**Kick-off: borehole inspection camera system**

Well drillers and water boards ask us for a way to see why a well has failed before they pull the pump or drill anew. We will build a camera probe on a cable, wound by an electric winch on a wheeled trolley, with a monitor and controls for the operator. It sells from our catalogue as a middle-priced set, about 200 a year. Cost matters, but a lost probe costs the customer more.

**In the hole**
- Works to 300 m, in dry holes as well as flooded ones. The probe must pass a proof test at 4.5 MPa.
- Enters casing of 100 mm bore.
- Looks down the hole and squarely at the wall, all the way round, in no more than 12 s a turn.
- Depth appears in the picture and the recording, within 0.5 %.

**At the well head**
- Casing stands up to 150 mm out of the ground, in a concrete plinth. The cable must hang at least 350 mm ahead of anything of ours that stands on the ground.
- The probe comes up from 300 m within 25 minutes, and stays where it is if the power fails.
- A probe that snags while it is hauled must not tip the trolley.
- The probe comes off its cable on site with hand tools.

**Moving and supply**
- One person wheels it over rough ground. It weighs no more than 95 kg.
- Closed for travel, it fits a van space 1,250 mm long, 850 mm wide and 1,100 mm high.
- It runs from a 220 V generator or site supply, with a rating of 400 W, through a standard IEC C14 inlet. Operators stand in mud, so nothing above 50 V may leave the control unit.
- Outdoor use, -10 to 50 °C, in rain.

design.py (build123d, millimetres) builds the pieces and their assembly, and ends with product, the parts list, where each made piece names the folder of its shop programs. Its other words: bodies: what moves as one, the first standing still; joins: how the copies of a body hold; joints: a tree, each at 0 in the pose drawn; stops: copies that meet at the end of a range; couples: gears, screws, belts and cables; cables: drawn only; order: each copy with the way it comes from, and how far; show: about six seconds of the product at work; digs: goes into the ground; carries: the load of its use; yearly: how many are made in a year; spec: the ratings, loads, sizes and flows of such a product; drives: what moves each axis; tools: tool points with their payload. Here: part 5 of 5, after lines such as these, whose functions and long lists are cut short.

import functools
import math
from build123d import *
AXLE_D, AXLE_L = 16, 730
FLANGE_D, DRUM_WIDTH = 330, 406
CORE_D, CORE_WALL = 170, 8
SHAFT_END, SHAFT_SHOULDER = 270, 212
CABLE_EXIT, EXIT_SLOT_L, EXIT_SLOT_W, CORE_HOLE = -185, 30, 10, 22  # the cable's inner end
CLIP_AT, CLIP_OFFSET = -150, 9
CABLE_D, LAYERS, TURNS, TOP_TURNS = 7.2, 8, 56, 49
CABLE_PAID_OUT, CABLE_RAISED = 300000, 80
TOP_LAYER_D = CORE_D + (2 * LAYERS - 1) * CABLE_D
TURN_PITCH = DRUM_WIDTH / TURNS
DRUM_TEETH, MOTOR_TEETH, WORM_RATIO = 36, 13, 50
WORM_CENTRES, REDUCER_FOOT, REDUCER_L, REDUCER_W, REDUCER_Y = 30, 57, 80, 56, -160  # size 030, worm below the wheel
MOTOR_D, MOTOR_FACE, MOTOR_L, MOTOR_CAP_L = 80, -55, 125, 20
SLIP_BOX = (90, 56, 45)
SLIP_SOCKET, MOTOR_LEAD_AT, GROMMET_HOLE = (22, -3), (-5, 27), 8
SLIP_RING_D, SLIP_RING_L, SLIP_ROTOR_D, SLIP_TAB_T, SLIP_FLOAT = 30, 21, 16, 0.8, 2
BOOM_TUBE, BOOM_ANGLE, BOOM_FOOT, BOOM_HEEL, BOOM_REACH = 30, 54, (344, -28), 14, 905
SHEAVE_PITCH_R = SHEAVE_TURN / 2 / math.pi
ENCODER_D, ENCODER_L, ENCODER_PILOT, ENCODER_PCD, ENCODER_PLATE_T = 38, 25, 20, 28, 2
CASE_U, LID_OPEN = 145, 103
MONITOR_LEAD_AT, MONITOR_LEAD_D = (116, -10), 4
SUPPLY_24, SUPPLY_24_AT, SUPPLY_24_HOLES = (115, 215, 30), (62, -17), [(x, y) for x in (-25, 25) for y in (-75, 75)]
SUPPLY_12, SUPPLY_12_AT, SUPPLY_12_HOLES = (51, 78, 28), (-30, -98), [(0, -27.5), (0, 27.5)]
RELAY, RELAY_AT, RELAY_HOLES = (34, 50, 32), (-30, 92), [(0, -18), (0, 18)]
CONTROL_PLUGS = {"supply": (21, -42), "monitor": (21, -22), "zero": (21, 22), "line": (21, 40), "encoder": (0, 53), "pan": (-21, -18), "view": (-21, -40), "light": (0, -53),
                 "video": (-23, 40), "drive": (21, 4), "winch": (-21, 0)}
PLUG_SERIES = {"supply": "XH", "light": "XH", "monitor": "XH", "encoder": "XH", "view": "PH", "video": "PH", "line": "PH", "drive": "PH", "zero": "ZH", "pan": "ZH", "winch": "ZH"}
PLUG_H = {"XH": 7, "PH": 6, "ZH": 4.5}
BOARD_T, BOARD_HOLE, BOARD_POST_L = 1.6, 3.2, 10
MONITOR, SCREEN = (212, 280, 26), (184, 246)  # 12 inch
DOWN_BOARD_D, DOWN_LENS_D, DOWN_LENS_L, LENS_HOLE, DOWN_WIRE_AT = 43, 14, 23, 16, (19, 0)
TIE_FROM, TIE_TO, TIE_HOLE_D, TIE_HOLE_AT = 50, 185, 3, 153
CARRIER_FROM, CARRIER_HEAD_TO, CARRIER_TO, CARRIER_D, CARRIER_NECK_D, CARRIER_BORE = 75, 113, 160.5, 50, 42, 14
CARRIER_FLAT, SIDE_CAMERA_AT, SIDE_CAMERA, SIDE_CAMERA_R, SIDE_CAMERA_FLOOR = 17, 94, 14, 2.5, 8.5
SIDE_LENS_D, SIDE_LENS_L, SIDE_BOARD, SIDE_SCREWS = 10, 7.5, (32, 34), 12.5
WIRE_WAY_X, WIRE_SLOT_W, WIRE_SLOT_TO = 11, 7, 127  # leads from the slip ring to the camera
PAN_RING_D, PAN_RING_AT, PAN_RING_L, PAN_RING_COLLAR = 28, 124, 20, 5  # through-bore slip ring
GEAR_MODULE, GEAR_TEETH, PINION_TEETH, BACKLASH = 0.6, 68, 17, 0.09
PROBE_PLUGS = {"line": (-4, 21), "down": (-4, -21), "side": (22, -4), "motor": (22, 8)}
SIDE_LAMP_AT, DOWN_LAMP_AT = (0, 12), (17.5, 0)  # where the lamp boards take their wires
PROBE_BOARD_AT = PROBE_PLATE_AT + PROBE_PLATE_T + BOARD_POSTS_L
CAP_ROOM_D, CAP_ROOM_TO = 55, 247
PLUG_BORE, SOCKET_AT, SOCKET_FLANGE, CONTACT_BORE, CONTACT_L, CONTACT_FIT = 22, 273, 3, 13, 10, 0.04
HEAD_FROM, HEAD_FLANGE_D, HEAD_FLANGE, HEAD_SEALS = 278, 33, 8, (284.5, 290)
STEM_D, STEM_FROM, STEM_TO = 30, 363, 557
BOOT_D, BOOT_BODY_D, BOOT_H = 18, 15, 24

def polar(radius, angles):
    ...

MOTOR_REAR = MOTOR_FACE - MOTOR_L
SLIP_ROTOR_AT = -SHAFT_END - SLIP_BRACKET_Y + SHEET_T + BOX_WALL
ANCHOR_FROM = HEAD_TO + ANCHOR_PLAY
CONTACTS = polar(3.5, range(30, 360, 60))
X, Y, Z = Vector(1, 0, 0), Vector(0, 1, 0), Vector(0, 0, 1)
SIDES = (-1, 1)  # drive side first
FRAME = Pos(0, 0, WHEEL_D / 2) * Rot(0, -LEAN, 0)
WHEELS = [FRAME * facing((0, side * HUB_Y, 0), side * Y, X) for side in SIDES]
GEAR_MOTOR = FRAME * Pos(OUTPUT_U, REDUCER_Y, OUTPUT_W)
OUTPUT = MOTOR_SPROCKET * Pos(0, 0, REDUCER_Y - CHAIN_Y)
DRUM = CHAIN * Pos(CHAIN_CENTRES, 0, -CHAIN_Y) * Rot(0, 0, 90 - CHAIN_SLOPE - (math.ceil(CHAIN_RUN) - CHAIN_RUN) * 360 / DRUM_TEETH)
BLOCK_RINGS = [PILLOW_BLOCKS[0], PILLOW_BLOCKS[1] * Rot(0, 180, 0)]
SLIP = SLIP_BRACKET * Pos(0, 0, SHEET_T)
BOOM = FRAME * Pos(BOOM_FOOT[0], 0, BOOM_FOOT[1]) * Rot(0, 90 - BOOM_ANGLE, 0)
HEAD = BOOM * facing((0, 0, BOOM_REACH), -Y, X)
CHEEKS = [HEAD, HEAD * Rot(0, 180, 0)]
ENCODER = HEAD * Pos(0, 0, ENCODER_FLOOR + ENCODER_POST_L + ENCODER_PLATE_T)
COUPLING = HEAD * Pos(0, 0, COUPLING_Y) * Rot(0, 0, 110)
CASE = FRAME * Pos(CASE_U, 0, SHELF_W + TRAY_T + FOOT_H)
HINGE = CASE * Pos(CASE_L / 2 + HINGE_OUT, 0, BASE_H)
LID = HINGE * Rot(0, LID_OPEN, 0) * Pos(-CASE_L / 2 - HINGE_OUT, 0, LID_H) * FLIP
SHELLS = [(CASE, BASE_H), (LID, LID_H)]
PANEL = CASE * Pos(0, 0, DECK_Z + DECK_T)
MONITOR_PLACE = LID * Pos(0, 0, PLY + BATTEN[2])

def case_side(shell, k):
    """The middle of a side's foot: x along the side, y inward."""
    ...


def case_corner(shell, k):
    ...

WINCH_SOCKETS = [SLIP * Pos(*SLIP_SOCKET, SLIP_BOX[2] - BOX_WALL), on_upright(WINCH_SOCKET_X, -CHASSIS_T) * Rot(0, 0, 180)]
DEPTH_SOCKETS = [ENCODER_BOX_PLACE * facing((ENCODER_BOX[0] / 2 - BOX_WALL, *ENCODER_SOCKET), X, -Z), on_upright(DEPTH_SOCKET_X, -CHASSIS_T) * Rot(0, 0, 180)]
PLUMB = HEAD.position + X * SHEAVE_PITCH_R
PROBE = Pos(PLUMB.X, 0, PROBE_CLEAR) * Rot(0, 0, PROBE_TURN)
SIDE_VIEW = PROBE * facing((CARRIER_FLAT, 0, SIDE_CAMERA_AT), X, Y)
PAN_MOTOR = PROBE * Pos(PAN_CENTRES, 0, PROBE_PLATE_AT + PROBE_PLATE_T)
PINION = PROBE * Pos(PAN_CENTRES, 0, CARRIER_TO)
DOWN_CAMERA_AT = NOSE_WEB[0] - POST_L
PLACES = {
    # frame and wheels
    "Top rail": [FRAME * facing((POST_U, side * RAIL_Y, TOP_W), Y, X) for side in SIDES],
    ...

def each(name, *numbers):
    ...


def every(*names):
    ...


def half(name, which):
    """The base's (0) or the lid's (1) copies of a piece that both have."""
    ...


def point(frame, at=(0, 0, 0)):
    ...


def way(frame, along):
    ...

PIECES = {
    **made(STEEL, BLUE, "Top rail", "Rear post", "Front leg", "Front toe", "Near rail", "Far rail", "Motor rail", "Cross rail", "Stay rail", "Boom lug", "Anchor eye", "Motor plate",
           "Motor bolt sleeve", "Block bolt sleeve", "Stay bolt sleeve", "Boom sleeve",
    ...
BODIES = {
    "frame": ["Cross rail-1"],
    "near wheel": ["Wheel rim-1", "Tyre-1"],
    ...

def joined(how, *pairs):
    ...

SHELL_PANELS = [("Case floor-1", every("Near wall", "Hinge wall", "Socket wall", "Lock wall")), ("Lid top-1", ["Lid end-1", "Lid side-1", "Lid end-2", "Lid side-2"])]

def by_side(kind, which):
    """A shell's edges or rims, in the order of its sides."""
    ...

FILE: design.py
def shell_joins(which):
    """The adhesive also closes the mitres of the rims."""
    floor, walls = SHELL_PANELS[which]
    edges, posts, rims = by_side("edge", which), each(("Base post", "Lid post")[which]), by_side("rim", which)
    return [pair for k, wall in enumerate(walls) for pair in ((wall, floor), (wall, walls[k - 1]), (edges[k], wall), (posts[k], wall), (rims[k], wall), (rims[k], rims[k - 1]))]


JOINS = [
    *[join for k, rail in ((1, "Near rail-1"), (2, "Far rail-1")) for join in joined(
        "weld", *[(a, f"Rear post-{k}") for a in (f"Top rail-{k}", rail, "Cross rail-1", "Axle-1")], *[(a, f"Front leg-{k}") for a in (f"Top rail-{k}", rail, "Cross rail-2", "Stay rail-1", f"Front toe-{k}")],
        ("Motor rail-1", f"Cross rail-{k}"), (f"Boom lug-{k}", "Cross rail-2"), (f"Drum flange-{k}", "Drum shaft-1"), (f"Drum flange-{k}", "Drum core-1"),
        (f"Handle stud-{k}", f"Handle-{k}"), ("Cross bar-1", f"Handle-{k}"), *[(a, f"Shelf arm-{k}") for a in ("Cross bar-1", "Shelf bar-1", "Tray-1")])],
    *joined("weld", ("Anchor eye-1", "Cross rail-1"), ("Boom stay-1", "Boom-1"), *[(a, "Sheave web-1") for a in every("Boom", "Encoder cheek", "Far cheek")]),
    *joined("weld", *zip(each("Motor bolt sleeve"), ["Near rail-1", "Motor rail-1"] * 2), *zip(each("Block bolt sleeve"), each("Top rail", 1, 1, 2, 2)),
            ("Stay bolt sleeve-1", "Stay rail-1"), ("Boom sleeve-1", "Boom-1")),
    *joined("linked", ("Cable winding-1", "Drum core-1")),
    # The ball bearings' outer rings are pressed against shoulders, the sheave's with retaining compound; their inner rings are a push fit, behind circlips.
    *joined("press", *zip(each("Grip plug"), each("Handle")), *zip(each("Arm plug"), each("Shelf arm", 1, 1, 2, 2)),
            *zip(each("Sheave bearing outer ring"), each("Bearing housing")), *zip(each("Knob"), each("Potentiometer")),
            *[(nut, "Chassis-1") for nut in each("Clinch nut")], ("Panel earth stud-1", "Control panel-1"), ("Head key-1", "Cable head-1"), ("Cable boot-1", "Packing screw-1"),
            ("Wire bush-1", "Tie tube-1"), ("Carrier bearing outer ring-1", "Camera carrier-1"), ("Carrier bearing outer ring-2", "Carrier gear-1")),
    *joined("stake", *[(pin, "Axle-1") for pin in each("Split pin")]),  # their legs are spread with pliers
    # The circlips are set with pliers and spring into their grooves
    *joined("snap", *[(clip, "Sheave shaft-1") for clip in each("Sheave circlip")], *[(clip, "Tie tube-1") for clip in each("Tie circlip")], ("Socket circlip-1", "Top cap-1")),
    *joined("glue", *shell_joins(0), *shell_joins(1), *[(batten, "Lid top-1") for batten in each("Monitor batten")], *[(foot, "Case floor-1") for foot in each("Rubber foot")],
            *zip(each("Hinge backing"), ["Hinge wall-1"] * 2 + ["Lid side-1"] * 2), ("Window gasket-1", "Socket wall-1"), ("Panel seal-1", "Control panel-1"), ("Potting-1", "Cable anchor-1")),
]


def hinge(name, on, frame, axis=Z, **more):
    return {"name": name, "type": "hinge", "on": on, "moves": name, "at": point(frame), "axis": way(frame, axis), **more}


JOINTS = [
    hinge("near wheel", "frame", WHEELS[0], -Z), hinge("far wheel", "frame", WHEELS[1]),
    hinge("drum", "frame", DRUM), hinge("reducer output", "frame", OUTPUT), hinge("winch rotor", "frame", PLACES["Winch rotor"][0]), hinge("sheave", "frame", HEAD, -Z),
    {"name": "depth", "type": "cord", "on": "frame", "moves": "probe", "at": point(Pos(PLUMB)), "axis": [0, 0, -1], "range": [-CABLE_RAISED, CABLE_PAID_OUT]},
    hinge("side camera", "probe", PROBE), hinge("pinion", "probe", PINION),
    hinge("lid", "frame", HINGE, Y, range=[-LID_OPEN, 0], holds_by=["Hinge lid leaf-1", "Hinge base leaf-1"]),
]
COUPLES = [
    {"follows": "reducer output", "drive": "drum", "between": ["Motor sprocket-1", "Drum sprocket-1"], "belt": "Chain-1"},
    {"follows": "winch rotor", "drive": "reducer output", "ratio": WORM_RATIO, "between": ["Winch rotor-1", "Worm wheel-1"], "unit": True},
    {"follows": "depth", "drive": "drum", "ratio": round(math.radians(TOP_LAYER_D / 2), 3), "drum": "Cable winding-1"},
    {"follows": "pinion", "drive": "side camera", "ratio": -GEAR_TEETH / PINION_TEETH, "between": ["Pinion-1", "Carrier gear-1"]},
]
# Winch: 0.8 N m at 3,000 rpm through 50:1 at 45% and the chain's 36:13; the speed controller's limit of 14 A in the motor sets the peak.
# The size 030 reducer sets the rating: it bears 33 N m at the drum for hours, and the motor's 48 only for minutes. The heaviest lift asks 25 N m.
# The control board reads the motor's current, and stops the winch at 80 N over the weight that hangs in a dry hole at the counted depth (60 N, and 0.7 N a metre).
# On its toes the trolley tips at 610 N with a full drum, 495 N with 200 m out and 433 N with 300 m, so a snag trips the winch first. For deep work it is tied down by its eye as well.
# Side camera: 0.06 N m at 30 rpm through 4:1.
DRIVES = [{"joint": "drum", "by": ["Winch motor-1", "Winch rotor-1"], "rated": 33, "peak": 52, "speed": 130, "brake": False},
          {"joint": "side camera", "by": ["Pan motor-1", "Pan motor shaft-1"], "rated": 0.22, "peak": 0.8, "speed": 40, "brake": False}]


# ---------------------------------------------------------------- order of assembly
def put(things, frame=None, *moves):
    """One step; the moves lead from the place outward, in the frame's directions."""
    step = {"put": [things] if isinstance(things, str) else things}
    if len(moves) == 1:
        step.update({"from": way(frame, moves[0].normalized()), "travel": round(moves[0].length)})
    elif moves:
        step["path"] = [way(frame, move) for move in moves]
    return [step]


def fit(things, travel=40):
    """Copies that come along their own axis: one step for each direction. A negative travel brings them from behind."""
    steps = {}
    for copy in each(things) if isinstance(things, str) else things:
        name, number = copy.rsplit("-", 1)
        steps.setdefault(tuple(round(v, 4) + 0 for v in way(PLACES[name][int(number) - 1], Z * math.copysign(1, travel))), []).append(copy)
    return [{"put": listed, "from": list(direction), "travel": abs(travel)} for direction, listed in steps.items()]


def in_place(copy, how):
    return [{"put": [copy], "in_place": how}]


def group(name, steps, frame, *moves):
    return [{"group": name, "steps": steps}, *put("@" + name, frame, *moves)]


def from_the_sides(name):
    """Nuts under the top rails, which are brought in from outside the frame."""
    return [step for which, side in enumerate(SIDES) for step in put(half(name, which), FRAME, -22 * Z, side * 130 * Y)]


def frame_order():
    steps = put("Cross rail-1") + put("Motor rail-1", FRAME, 50 * X) + put("Cross rail-2", FRAME, 50 * X) + put("Anchor eye-1", FRAME, -50 * X) + put(each("Boom lug"), FRAME, 50 * Z)
    for k, side, rail in ((1, -1, "Near rail-1"), (2, 1, "Far rail-1")):
        for copy in (f"Rear post-{k}", rail, f"Front leg-{k}", f"Top rail-{k}"):
            steps += put(copy, FRAME, side * 50 * Y)
    steps += put(each("Front toe"), FRAME, 50 * X) + put("Stay rail-1", FRAME, 50 * Z) + fit(every("Motor bolt sleeve", "Block bolt sleeve", "Stay bolt sleeve"), 30)
    steps += put("Axle-1", FRAME, AXLE_L * Y) + fit("Wheel spacer", 120)
    for k, wheel in enumerate(WHEELS, 1):
        steps += put([f"Wheel rim-{k}", f"Wheel bearings-{k}", f"Tyre-{k}"], wheel, 120 * Z) + fit([f"Wheel washer-{k}"]) + fit([f"Split pin-{k}"], 32)
    return steps


def winch_order():
    unit = every("Reducer housing", "Reducer cover", "Reducer bearings", "Worm wheel", "Winch motor", "Winch motor cap", "Winch rotor")
    drive = put(unit) + fit("Motor plate", -40) + fit("Reducer bolt") + put("Output key-1", OUTPUT, 20 * X) + fit("Motor sprocket", -60) + fit("Sprocket set screw", 20)
    drum = put("Drum shaft-1") + fit(["Drum flange-1"], -90) + fit("Drum core", 500) + fit(["Drum flange-2"], 90) + put("Drum key-1", DRUM, 20 * X) + fit("Drum sprocket", -80)
    for k, ring in enumerate(BLOCK_RINGS, 1):
        drum += put([f"Pillow block-{k}", f"Pillow block ring-{k}"], ring, -60 * Z) + fit(each("Bearing set screw", 2 * k - 1, 2 * k), 160)
    return [
        *group("gear motor", drive, FRAME, 30 * Z, 60 * Y, 350 * Z), *put(each("Motor plate bolt", 1, 3), FRAME, 50 * Z, -120 * Y), *fit(each("Motor plate bolt", 2, 4), 280), *fit("Motor plate nut", 20),
        *group("drum", drum, FRAME, 250 * Z), *fit("Slip ring bracket", 50), *fit("Pillow block bolt", 70), *from_the_sides("Pillow block nut"), *in_place("Chain-1", "wound"),
        *fit("Slip ring box"), *put("Motor lead grommet-1", SLIP, -20 * Y), *fit(every("Slip ring screw", "Slip ring pin"), 50), *put(every("Slip ring stator", "Slip ring rotor"), SLIP, 70 * Z),
        *group("slip ring lid", put("Slip ring box lid-1") + fit(["Winch socket-1"], -30) + fit(["Winch socket nut-1"]), SLIP, 40 * Z), *fit(half("Box lid screw", 0)),
        *put("Core grommet-1", DRUM, 20 * X), *fit("Cable clip"), *fit("Cable clip screw"), *in_place("Cable winding-1", "wound")]


def boom_order():
    steps = put("Boom-1") + fit("Boom sleeve") + put("Boom stay-1", BOOM, -40 * X) + fit("Sheave web") + put(every("Encoder cheek", "Far cheek"), BOOM, 40 * Z)
    for k, cheek in enumerate(CHEEKS, 1):
        steps += group(f"sheave bearing {k}", put(f"Bearing housing-{k}") + put([f"Sheave bearing outer ring-{k}", f"Sheave bearing inner ring-{k}"], cheek, -30 * Z), cheek, -6 * Z, 100 * Y)
    encoder = put(every("Encoder", "Encoder shaft")) + fit("Encoder plate", -30) + fit(each("Encoder screw", 1, 2, 3), 20)
    steps += [
        *fit("Housing screw"), *put("Sheave-1", HEAD, 120 * Y), *fit("Sheave shaft", 110), *fit("Sheave circlip", 30), *fit("Sheave set screw", 60),
        *fit("Coupling", 30), *fit(["Coupling set screw-1"], 15), *fit("Encoder hood", 30),
        *group("encoder box", put("Encoder box-1") + put("Depth socket-1", DEPTH_SOCKETS[0], -15 * Z, -40 * X) + fit(["Depth socket nut-1"]), HEAD, 40 * Z),
        *fit("Encoder box screw", 60), *fit("Encoder standoff", 60), *group("encoder", encoder, HEAD, 50 * Z), *fit(each("Encoder screw", 4, 5)), *put("Coupling set screw-2", COUPLING, 26 * Y, 50 * Z),
        *fit("Encoder box lid"), *fit(half("Box lid screw", 1))]
    return [*group("boom", steps, BOOM, 100 * Z), *fit("Boom foot bolt", 60), *fit("Stay bolt", 50), *fit("Boom nut", 20)]


def handle_order():
    steps = [*put("Cross bar-1"), *put("Handle-1", FRAME, -40 * Y), *put("Handle-2", FRAME, 40 * Y), *fit("Handle stud", -40), *fit("Shelf arm"), *put("Shelf bar-1", FRAME, 40 * X), *fit("Tray"),
             *fit("Grip plug"), *fit("Arm plug")]
    return [*group("handles", steps, FRAME, 60 * Z), *from_the_sides("Handle nut")]


def shell_order(which):
    (floor, walls), shell = SHELL_PANELS[which], SHELLS[which][0]
    steps = put(floor) + [step for wall in walls for step in put(wall, shell, 40 * Z)]
    for k in range(4):
        steps += put(by_side("edge", which)[k], case_side(shell, k), -30 * (Y + Z)) + put(each(("Base post", "Lid post")[which])[k], case_corner(shell, k), -30 * (X + Y))
        steps += put(by_side("rim", which)[k], shell, 30 * Z)
    for k in range(4):
        steps += put(half("Case corner", which)[k], case_corner(shell, k), -30 * (X + Y + Z)) + put(half("Edge clamp", which)[k], case_side(shell, k), -30 * (Y + Z))
        steps += put(half("Rim clamp", which)[k], case_corner(shell, k), -30 * (X + Y))
    return steps + fit(half("Shell rivet", which), 20) + fit(half("Hinge backing", which), -20) + fit(("Case lock", "Case hasp")[which], 20) + fit(half("Lock rivet", which), 20)


def case_order():
    panel = [*put("Control panel-1"), *fit("Panel earth stud", -25), *fit("Panel seal"), *fit(every("Stop button", "Push button", "Fuse holder"), 50), *fit(every("Winch switch", "Pan switch", "View switch", "Potentiometer"), -40),
             *fit(every("Stop button nut", "Button nut", "Switch nut", "Potentiometer nut", "Fuse holder nut")), *fit("Knob"), *fit("Monitor lead grommet"),
             *fit(["Earth nut-2"]), *fit(["Earth terminal-3"]), *fit(["Earth nut-3"])]
    lid = shell_order(1) + fit("Monitor batten", 100) + put(every("Monitor", "Monitor screen"), LID, 80 * Z) + fit("Monitor screw", 70)
    base = [
        *shell_order(0), *fit("Carry handle"), *fit("Carry handle rivet", 20), *fit("Louvre", 20), *fit("Louvre rivet", 20), *fit("Window gasket", -20), *fit("Rubber foot", -20),
        *[step for k in (1, 2) for step in put([f"Hinge base leaf-{k}", f"Hinge lid leaf-{k}"], CASE, 30 * X)], *fit(half("Hinge rivet", 0), 20),
        *group("chassis", put("Chassis-1") + fit("Clinch nut", 20), CASE, 110 * Z), *fit("Chassis washer"), *fit("Chassis screw"),
        *put("Control supply-1", CASE, 12 * Y, 110 * Z), *fit(every("Winch supply", "Stop relay", "Board standoff"), 110), *fit("Supply screw"), *fit("Unit screw"),
        *fit(every("Speed controller", "Control board"), 100), *fit("Board screw", 100),
        *put(["Winch socket-2", "Depth socket-2"], CASE, -35 * Y, 60 * Z), *fit(["Winch socket nut-2", "Depth socket nut-2"]),
        *fit("Earth stud"), *[step for copy in ("Earth terminal-1", "Earth terminal-2", "Earth nut-1") for step in put(copy, CASE, -25 * Y, 70 * Z)], *fit("Mains inlet", 50), *fit("Inlet screw"),
        *group("control panel", panel, CASE, 60 * Z), *fit("Panel screw"), *group("lid", lid, LID, -40 * X), *fit(half("Hinge rivet", 1), 10)]
    return [*group("case", base, FRAME, 50 * Z), *fit("Thumb screw", 25), *fit("Winch plug"), *fit("Depth plug")]


def probe_order():
    bearing = lambda k: [f"Carrier bearing inner ring-{k}", f"Carrier bearing outer ring-{k}"]
    pan_drive = put("Probe plate-1") + put(every("Pan motor", "Pan motor shaft"), PROBE, 30 * Z) + fit("Pan motor screw", 20) + fit("Pinion", -20) + fit("Pinion set screw", 15)
    bulkhead = put("Bulkhead-1") + fit(["Window seal-2"], -20) + fit(each("Body seal", 1, 2), 20) + fit("Plate standoff")
    nose = put("Nose-1") + fit(["Window buffer-1"], 20) + fit(["Window seal-1"], 20)
    cap = put("Top cap-1") + fit(each("Body seal", 3, 4), -20)
    anchor = put("Cable anchor-1") + in_place("Potting-1", "poured") + fit("Anchor seal", 20)
    stem = put("Stem-1") + group("anchor", anchor, PROBE, -70 * Z)
    head = [*put("Cable head-1"), *fit("Head key", -30), *fit(each("Head seal", 1, 2), -25), *fit("Union nut", 110), *fit(["Head seal-3"], 20), *group("stem", stem, PROBE, 40 * Z),
            *fit("Cable packing"), *fit("Packing washer"), *fit("Packing screw"), *fit("Cable boot"), *fit("Probe plug", -30), *fit("Plug set screw", 15)]
    steps = [
        *put("Tie tube-1"), *put(every("Pan slip ring rotor", "Pan slip ring stator"), PROBE, 70 * Z), *fit(every("Stator set screw", "Wire bush"), 15), *fit("Camera carrier", -120), *fit("Rotor set screw", 15),
        *put(bearing(1), PROBE, -40 * Z), *fit(["Tie circlip-1"], -30), *fit("Carrier gear"), *fit("Gear screw"), *put(bearing(2), PROBE, 40 * Z), *fit(["Tie circlip-2"], 30),
        *fit("Side camera"), *fit("Side lamp board"), *fit("Side lamp screw"),
        *group("bulkhead", bulkhead, PROBE, 80 * Z), *group("pan drive", pan_drive, PROBE, 40 * Z), *fit(["Tie nut-2"]), *fit("Probe board standoff"), *fit("Probe board"), *fit(half("Probe board screw", 0)),
        *fit(["Window buffer-2"], -80), *fit("Side window", -80), *group("nose", nose, PROBE, -40 * Z),
        *[step for spring in each("Disc spring") for step in put(spring, PROBE, -70 * Z)], *fit(["Tie nut-1"], 70),
        *fit(half("Camera standoff", 0), 70), *fit("Down camera", 60), *fit(half("Camera standoff", 1), 60), *fit("Down lamp board"), *fit(half("Probe board screw", 1)),
        *fit(["Glass buffer-2"], -30), *fit("Glass seal", -30), *fit("Down window", -30), *fit(["Glass buffer-1"], -30), *fit("Retaining ring", -30),
        *fit("Probe tube", 100), *group("top cap", cap, PROBE, 50 * Z), *fit("Probe socket", 50), *fit("Socket circlip"), *group("cable head", head, PROBE, 40 * Z)]
    return group("probe", steps, FRAME, 100 * X)


# ---------------------------------------------------------------- cables
def lead(d, finish, *runs):
    """A cable through runs of (body, frame, point, point, ...); it heads midway between the legs before and after a point unless the point is given as (point, direction)."""
    stations = [(body, frame, *(at if isinstance(at[0], (tuple, Vector)) else (at, None))) for body, frame, *points in runs for at in points]
    places = [Vector(point(frame, at)) for _, frame, at, _ in stations]
    legs = [b - a for a, b in zip(places, places[1:])]
    through = []
    for k, (body, frame, _, heading) in enumerate(stations):
        heading = sum((leg.normalized() for leg in legs[max(k - 1, 0):k + 1]), Vector()) if heading is None else Vector(way(frame, heading))
        through.append([body, [round(v, 2) for v in places[k]], [round(v, 3) for v in heading.normalized()]])
    return {"d": d, "finish": finish, "through": through}


def main_cable():
    """From the top layer over the sheave, down to the anchor in the stem, and from the drum's core into its shaft."""
    drum, sheave, r = Vector(DRUM.position.X, 0, DRUM.position.Z), HEAD.position, TOP_LAYER_D / 2
    rise = math.degrees(math.atan2(sheave.Z - drum.Z, sheave.X - drum.X) - math.asin((r - SHEAVE_PITCH_R) / (sheave - drum).length))
    on = lambda centre, radius, slope, y=0: (centre + Z.rotate(Axis.Y, -slope) * radius + Y * y, X.rotate(Axis.Y, -slope))
    start, arrive = on(drum, r, rise, (TOP_TURNS + 0.5) * TURN_PITCH - DRUM_WIDTH / 2)[0], on(sheave, SHEAVE_PITCH_R, rise)[0]
    span, clamped = (arrive - start).normalized(), (CORE_D + CABLE_D) / 2 + 0.8
    return [
        lead(CABLE_D, BLACK, ("frame", Location(), (start, span), (arrive - span * 20, span), *[on(sheave, SHEAVE_PITCH_R, slope) for slope in (rise - 30, -30, -90)])),
        lead(CABLE_D, BLACK, ("frame", Location(), (PLUMB, -Z)), ("probe", PROBE, ((0, 0, STEM_TO + BOOT_H), -Z))),
        lead(CABLE_D, BLACK, ("probe", PROBE, (0, 0, STEM_TO + BOOT_H), (0, 0, ANCHOR_FROM))),
        # The cores reach 30 mm out of the head to be soldered, and lie back in a helix.
        lead(4, GREY, ("probe", PROBE, ((0, 0, ANCHOR_FROM), -Z), *[(*polar(4.2, [90 * k])[0], ANCHOR_FROM - 14 - 7 * k) for k in range(10)], ((*CONTACTS[2], HEAD_FROM + CONTACT_L + 4), -Z))),
        lead(CABLE_D, BLACK, ("drum", DRUM, ((clamped, 0, CLIP_AT + 7), -Z), ((clamped, 0, CABLE_EXIT + 13), -Z), ((clamped - 25, 0, CABLE_EXIT - 12), -X))),
        lead(4.5, GREY, ("drum", DRUM, ((clamped - 25, 0, CABLE_EXIT - 12), -X), ((20, 0, CABLE_EXIT + 4), -X), ((0, 0, CABLE_EXIT - 16), -Z), ((0, 0, -SHAFT_END - SLIP_ROTOR_AT), -Z)))]


def socket_pin(thread, pins, k):
    return (*polar(thread / 2 - 3.6, [k * 360 / pins + 180 / pins + 90])[0], -11)


def plug_exit(thread):
    return (0, -thread, 14 + thread * 0.38)


def trolley_leads():
    """The motor's pair from the slip ring box."""
    motor = [lead(2.4, BLACK, ("frame", WINCH_SOCKETS[0], (socket_pin(20, 12, pin), (-1, -0.4, -0.5))),
                  ("frame", SLIP, *[((MOTOR_LEAD_AT[0] + 1.25 * side, y - SLIP_BOX[1] / 2, MOTOR_LEAD_AT[1]), -Y) for y in (5, -3)]),
                  ("frame", FRAME, (115 + 2 * side, -283, 105), (60 + 3 * side, -255, 50), (26 + 5 * side, -220, -8), (40, -177 - 8 * side, -22)),
                  ("frame", GEAR_MOTOR, ((MOTOR_REAR - MOTOR_CAP_L, -8 * side, -WORM_CENTRES), X))) for side, pin in ((-1, 2), (1, 4))]
    probe_pairs = [lead(1.8, GREY, ("frame", SLIP, ((*polar(SLIP_RING_D / 2, [angle])[0], 14), X)), ("frame", WINCH_SOCKETS[0], (socket_pin(20, 12, pin), Z))) for angle, pin in ((-25, 6), (-5, 8), (15, 10))]
    winch = lead(7, BLACK, ("frame", WINCH_SOCKETS[0], (plug_exit(20), -Y)),
                 ("frame", FRAME, (160, -315, 125), (100, -262, 104), (40, -234, 112), ((8, -234, 160), (-0.2, 0, 1)), ((-3, -244, 260), Z), ((-3, -244, 550), Z), ((-4, -205, 591), Y), ((-4, 180, 591), Y),
                  (-3, 208, 606), (25, 222, 616), (85, 228, 626), ((118, 200, 641), (0.2, -1, 0.1))), ("frame", WINCH_SOCKETS[1], (plug_exit(20), Y)))
    behind = BOOM_TUBE / 2 + 2.5
    depth = lead(4, BLACK, ("frame", DEPTH_SOCKETS[0], (plug_exit(12), -Y)), ("frame", HEAD, (50, -75, 66), (28, -120, 22), (22, -150, -14)), ("frame", BOOM, ((0, behind, 705), -Z), ((0, behind, 90), -Z)),
                 ("frame", FRAME, (335, 40, -18), ((312, 110, -55), Y), ((312, 190, -52), Y), (298, 246, -42), (274, 269, -45), ((230, 268, -60), -X), ((20, 268, -60), -X), ((-21, 268, -20), Z), ((-21, 268, 140), Z),
                  ((1, 263, 240), Z), ((1, 263, 520), Z), (10, 268, 570), (38, 256, 618), (76, 190, 652)), ("frame", DEPTH_SOCKETS[1], (plug_exit(12), Y)))
    encoder = lead(4, GREY, ("frame", ENCODER, ((0, -ENCODER_D / 2, 18), (1, -0.6, 0))), ("frame", DEPTH_SOCKETS[0], (socket_pin(12, 4, 1), (0, 0.5, 1))))
    return [*motor, *probe_pairs, winch, depth, encoder]


def terminal(name, at, out=Z):
    """A point on a copy, and the way in which its wire leaves."""
    piece, number = name.rsplit("-", 1)
    return PLACES[piece][int(number) - 1], at, out


def wire(d, finish, start, end, *via, body="frame", frame=CASE):
    return lead(d, finish, (body, start[0], (start[1], start[2])), (body, frame, *via), (body, end[0], (end[1], -end[2])))


def case_wiring():
    winch_supply = lambda k: terminal("Winch supply-1", ((k - 4) * 9.5, SUPPLY_24[1] / 2 - 9, 19.5))  # +V three times, -V three times, earth, N, L
    control_supply = lambda k: terminal("Control supply-1", ((k - 2) * 9.5, SUPPLY_12[1] / 2 - 9, 19.5))  # +V, -V, earth, N, L
    inlet = lambda x, y: terminal("Mains inlet-1", (x, y, -32), -Z)
    earth = lambda k: terminal(f"Earth terminal-{k}", (17, 0, 2.2), X)
    relay = lambda column, row: terminal("Stop relay-1", (9 * column, 16 * row, RELAY[2] + 9))  # rows: power contact, holding contact, coil
    speed = lambda y: terminal("Speed controller-1", (20.5, y, 15))
    button = lambda name, side: terminal(name, (2.5 * side, 0, -29), -Z)
    reverser = lambda column, pole: terminal("Winch switch-1", (11.5 * column, 10 * pole, -25), -Z)  # the middle pole tells the control board its way
    pin = lambda k: terminal("Winch socket-2", socket_pin(20, 12, k), -Z)
    plug = lambda name: terminal("Control board-1", (*CONTROL_PLUGS[name], BOARD_T + PLUG_H[PLUG_SERIES[name]]))
    pot = lambda k: terminal(f"Potentiometer-{k}", (16, 0, -2), Vector(1, 0, -1))
    fuse, stop, start = "Fuse holder-1", "Stop button-1", "Push button-1"
    return [
        wire(2.4, BROWN, inlet(4, 14), winch_supply(8), (88, 92, 46)), wire(2.4, BLUE_WIRE, inlet(-4, 14), winch_supply(7), (76, 88, 46)),
        wire(2.4, BROWN, winch_supply(8), control_supply(4), (85, 55, 46), (10, -55, 46)), wire(2.4, BLUE_WIRE, winch_supply(7), control_supply(3), (75, 57, 43), (2, -50, 43)),
        wire(2.4, GREEN, inlet(0, -11.5), earth(1), (40, 100, 60), (22, 124, 33)), wire(2.4, GREEN, earth(2), winch_supply(6), (-6, 130, 52), (20, 108, 46), (55, 99, 40)),
        wire(2.4, GREEN, earth(2), earth(3), (-8, 128, 66), (-8, 112, 82)),
        wire(2.4, GREEN, winch_supply(6), control_supply(2), (66, 58, 49), (-8, -48, 49)),
        wire(2.4, GREEN, winch_supply(5), winch_supply(6), (76, 72, 44)), wire(2.4, GREEN, control_supply(1), control_supply(2), (-35, -78, 42)),
        wire(2.8, RED, winch_supply(0), relay(1, -1), (2, 77, 58)), wire(2.8, RED, relay(-1, -1), speed(15), (-24, 52, 58)), wire(2.8, BLACK, winch_supply(3), speed(5), (22, 45, 50)),
        wire(2.4, RED, winch_supply(1), button(fuse, 1), (32, 66, 50)), wire(1.6, RED, button(fuse, -1), button(stop, -1), (0, 64, 60), (-75, 90, 56)),
        wire(1.6, RED, button(stop, 1), button(start, -1), (-58, 112, 57)),
        wire(1.6, RED, button(start, -1), relay(-1, 0)), wire(1.6, RED, button(start, 1), relay(1, 1)), wire(1.6, RED, relay(1, 0), relay(1, 1), (-21, 100, 55)),
        wire(1.6, BLACK, relay(-1, 1), winch_supply(4), (-18, 124, 56), (35, 90, 44)),
        wire(2.8, RED, speed(-5), reverser(0, -1), (-30, 12, 52), (-70, 28, 54)), wire(2.8, BLACK, speed(-15), reverser(0, 1), (-30, 4, 55), (-70, 34, 57)),
        wire(2.8, RED, reverser(-1, 1), reverser(1, -1), (-90, 40, 58)), wire(2.8, BLACK, reverser(-1, -1), reverser(1, 1), (-90, 40, 62)),  # crossed, for paying out
        wire(2.8, RED, reverser(1, -1), pin(2), (-66, 58, 55), (-52, 108, 60)), wire(2.8, BLACK, reverser(1, 1), pin(4), (-68, 64, 58), (-52, 112, 64)),
        wire(2.5, GREY, reverser(0, 0), plug("winch"), (-104, 22, 50)), wire(2.5, GREY, plug("drive"), terminal("Speed controller-1", (2, -31, 9)), (-62, -8, 54), (-38, -20, 54)),
        wire(1.6, RED, speed(15), plug("drive"), (-24, 20, 62), (-60, 8, 60)),
        wire(2.5, GREY, pot(1), terminal("Speed controller-1", (2, 30, 9)), (-50, -8, 66), (-32, 28, 56)),
        wire(1.6, RED, relay(1, 0), pin(6), (-32, 100, 62)), wire(1.6, BLACK, winch_supply(5), pin(7), (40, 92, 58), (-5, 112, 60)),
        wire(1.6, RED, control_supply(0), plug("supply"), (-60, -55, 42)), wire(1.6, BLACK, control_supply(1), plug("supply"), (-55, -53, 45)),
        wire(3, GREY, plug("line"), pin(8), (-62, 75, 52), (-46, 116, 58)), wire(3, GREY, plug("video"), pin(10), (-108, 68, 50), (-70, 92, 54), (-48, 114, 68)),
        wire(3, GREY, plug("encoder"), terminal("Depth socket-2", socket_pin(12, 4, 0), -Z), (-80, 90, 52)),
        wire(2.5, GREY, pot(2), plug("light")), wire(2.5, GREY, terminal("Pan switch-1", (0, 3, -15), -Z), plug("pan"), (-68, -32, 56)),
        wire(2.5, GREY, terminal("View switch-1", (0, 3, -15), -Z), plug("view"), (-68, -74, 56)), wire(2.5, GREY, button("Push button-2", -1), plug("zero"), (-52, 42, 53)),
        lead(MONITOR_LEAD_D, BLACK, ("frame", plug("monitor")[0], (plug("monitor")[1], Z)), ("frame", CASE, (-45, -28, 56), (90, -12, 62)), ("frame", PANEL, ((*MONITOR_LEAD_AT, -6), Z), ((*MONITOR_LEAD_AT, 4), Z)),
             ("lid", MONITOR_PLACE, ((MONITOR[0] / 2, -MONITOR_LEAD_AT[1] + 45, 12), (-0.5, 0.6, -1))))]


def probe_wiring():
    top = PROBE_BOARD_AT + BOARD_T + PLUG_H["PH"]
    plug = lambda name: (PROBE, (*PROBE_PLUGS[name], top), Z)
    inside = lambda d, finish, start, end, *via: wire(d, finish, start, end, *via, body="probe", frame=PROBE)
    over = lambda name, x, y: ((PROBE_PLUGS[name][0] / 2, PROBE_PLUGS[name][1] / 2, top + 11), ((x, y, top), -Z), ((x, y, PROBE_BOARD_AT), -Z))
    ring_top = PAN_RING_AT + PAN_RING_L + PAN_RING_COLLAR
    on_carrier = lambda d, end, *via: wire(d, GREY, (PROBE, (WIRE_WAY_X, 0, PAN_RING_AT), -Z), end, *via, body="side camera", frame=PROBE)
    return [
        # Two spare turns: the socket hangs out of the neck on its lead, and is held still, while the cap is screwed on.
        inside(4, GREY, (PROBE, (*CONTACTS[1], SOCKET_AT - CONTACT_L - 4), -Z), plug("line"), ((0, 2, CAP_ROOM_TO), -Z),
               *[(*polar(18, [angle])[0], CAP_ROOM_TO - 5 - angle / 55) for angle in range(90, 810, 60)]),
        *[inside(0.9, colour, plug("motor"), (PAN_MOTOR, (0, 4 * side, 26), -X), *over("motor", 2, 0.6 * side + 1)[:2], ((2, 0.6 * side + 1, PROBE_BOARD_AT), -Z), ((8, 2 * side, PROBE_BOARD_AT - 5), X))
          for side, colour in ((-1, RED), (1, BLACK))],
        *[inside(1, GREY, plug("side"), (PROBE, (9.5, y, ring_top), Vector(-1, 0, 1)), *over("side", -0.6, 1.4 + y), ((-1.2, 0.8 + y, TIE_HOLE_AT + 6), -Z), ((4.5, y, TIE_HOLE_AT), X)) for y in (-0.5, 0.5)],
        inside(2, GREY, plug("down"), (PROBE, (-1, -1.3, DOWN_CAMERA_AT), Z), *over("down", -1, -1.3)),
        inside(1.4, GREY, plug("down"), (PLACES["Down lamp board"][0], (*DOWN_LAMP_AT, 0), -Z), *over("down", 1.3, -1.3), ((1, -1.3, TIE_FROM), -Z), ((7, 0, DOWN_CAMERA_AT + 2.5), X),
               ((DOWN_WIRE_AT[0] - 1, 0, DOWN_CAMERA_AT - 3), -Z)),
        on_carrier(1.5, (PROBE, (WIRE_WAY_X, 0, SIDE_CAMERA_AT + SIDE_CAMERA / 2), Z)),
        on_carrier(1.2, (SIDE_VIEW, (*SIDE_LAMP_AT, 0), -Z), ((WIRE_WAY_X, 0, CARRIER_HEAD_TO), -Z))]


BLACK, GREY, RED, BROWN, BLUE_WIRE, GREEN = "black rubber", "grey plastic", "red plastic", "brown plastic", "blue plastic", "green plastic"
HANGING_LOAD = 330  # newtons: the probe and all cable in a dry hole, and a quarter more; the sheave bears that pull twice, nearly along the boom
SHEAVE_RATIO = TOP_LAYER_D / 2 / SHEAVE_PITCH_R

product = {
    "name": "Borehole inspection camera on an electric winch trolley",
    "yearly": 200,
    "pieces": PIECES,
    "bodies": BODIES,
    "joins": JOINS,
    "joints": JOINTS,
    "stops": [{"joint": "lid", "at": 0, "between": ["Hinge lid leaf-1", "Hinge base leaf-1"]}, {"joint": "lid", "at": -LID_OPEN, "between": ["Long rim-4", "Long rim-2"]}],
    "couples": COUPLES,
    "drives": DRIVES,
    "tools": [{"on": "Side camera-1", "at": point(SIDE_VIEW, (0, 0, SIDE_LENS_L)), "payload_kg": 0}],  # it carries nothing but its cameras

    # Supply rails
    #   220 V, 1.9 A: inlet with switch and T4 A fuse, to both supplies; earth to the studs of chassis and panel, and to both supplies and their minus poles. The trolley carries no more than 24 V.
    #     The loose mains lead, which must have a 30 mA residual-current plug
    #   24 V, 14.6 A, from the winch supply, through the stop relay. The start button picks the relay up, its second pole holds it, and the stop button drops it.
    #     Winch motor, 13 A, 14 at most: first pole, speed controller, reversing switch, three pins a pole of the 12-pin link, slip ring box, motor pair. The worm holds; there is no brake.
    #     Relay coil and probe, 0.6 A: T1.6 A fuse, stop button, second pole, 12-pin link, drum slip ring, power pair of the main cable (12 ohm), probe connector, probe board, which gets 18 V or more.
    #   12 V, 2.1 A, from the control supply: control board, monitor (lid lead), encoder (4-pin link). The board makes 5 V for itself.
    #   12 V, 0.8 A, from the probe board's converter, of which 0.6 A are taken at most: pan motor (bridge, 0.24 A), down camera and lamp (tie tube), side camera and lamp (pan slip ring). The board makes 5 V for itself.
    # The 12-pin link runs pin to pin, alike at both sockets: 1 to 3 and 4 to 6 motor, 7 probe +24 V, 8 probe 0 V, 9 and 10 RS-485 A and B, 11 and 12 video plus and minus.
    # Pan and view switches, light potentiometer, zero button, encoder, the winch switch's third pole, the motor's current and the switched 24 V are inputs of the control board.
    # It commands the probe on the RS-485 pair. The video comes up balanced on a screened pair of its own; the board equalises it and writes the depth into it.
    # The speed controller runs only while the board enables it: never until the winch switch has been off since the start, and not past 300 m or into a snag.
    # Hauling stops 2 m below the zero; from there each throw of the switch gives 50 mm, and none above the top of the range.
    "cables": main_cable() + trolley_leads() + case_wiring() + probe_wiring(),
    "order": frame_order() + winch_order() + boom_order() + handle_order() + case_order() + probe_order(),
    "show": [{"light": True, "seconds": 0.3}, {"move": {"drum": 70, "sheave": round(70 * SHEAVE_RATIO)}, "seconds": 1.5}, {"move": {"side camera": 360}, "seconds": 2, "steady": True},
             {"move": {"drum": -30, "sheave": round(-30 * SHEAVE_RATIO)}, "seconds": 1.5}, {"move": {"lid": -LID_OPEN}, "seconds": 1.2}],
    "digs": BODIES["probe"] + BODIES["side camera"] + BODIES["pinion"],
    "carries": [{"on": ["Sheave-1"], "newtons": HANGING_LOAD}],
    "spec": {"grams": 82200,
             "volts": 220, "watts": 400, "depth_m": 300, "use": "outdoor", "celsius": [-10, 50],
             "loads": [{"on": "Sheave-1", "newtons": round(1.8 * HANGING_LOAD), "way": way(BOOM, -Z), "at": point(HEAD)}]},
}
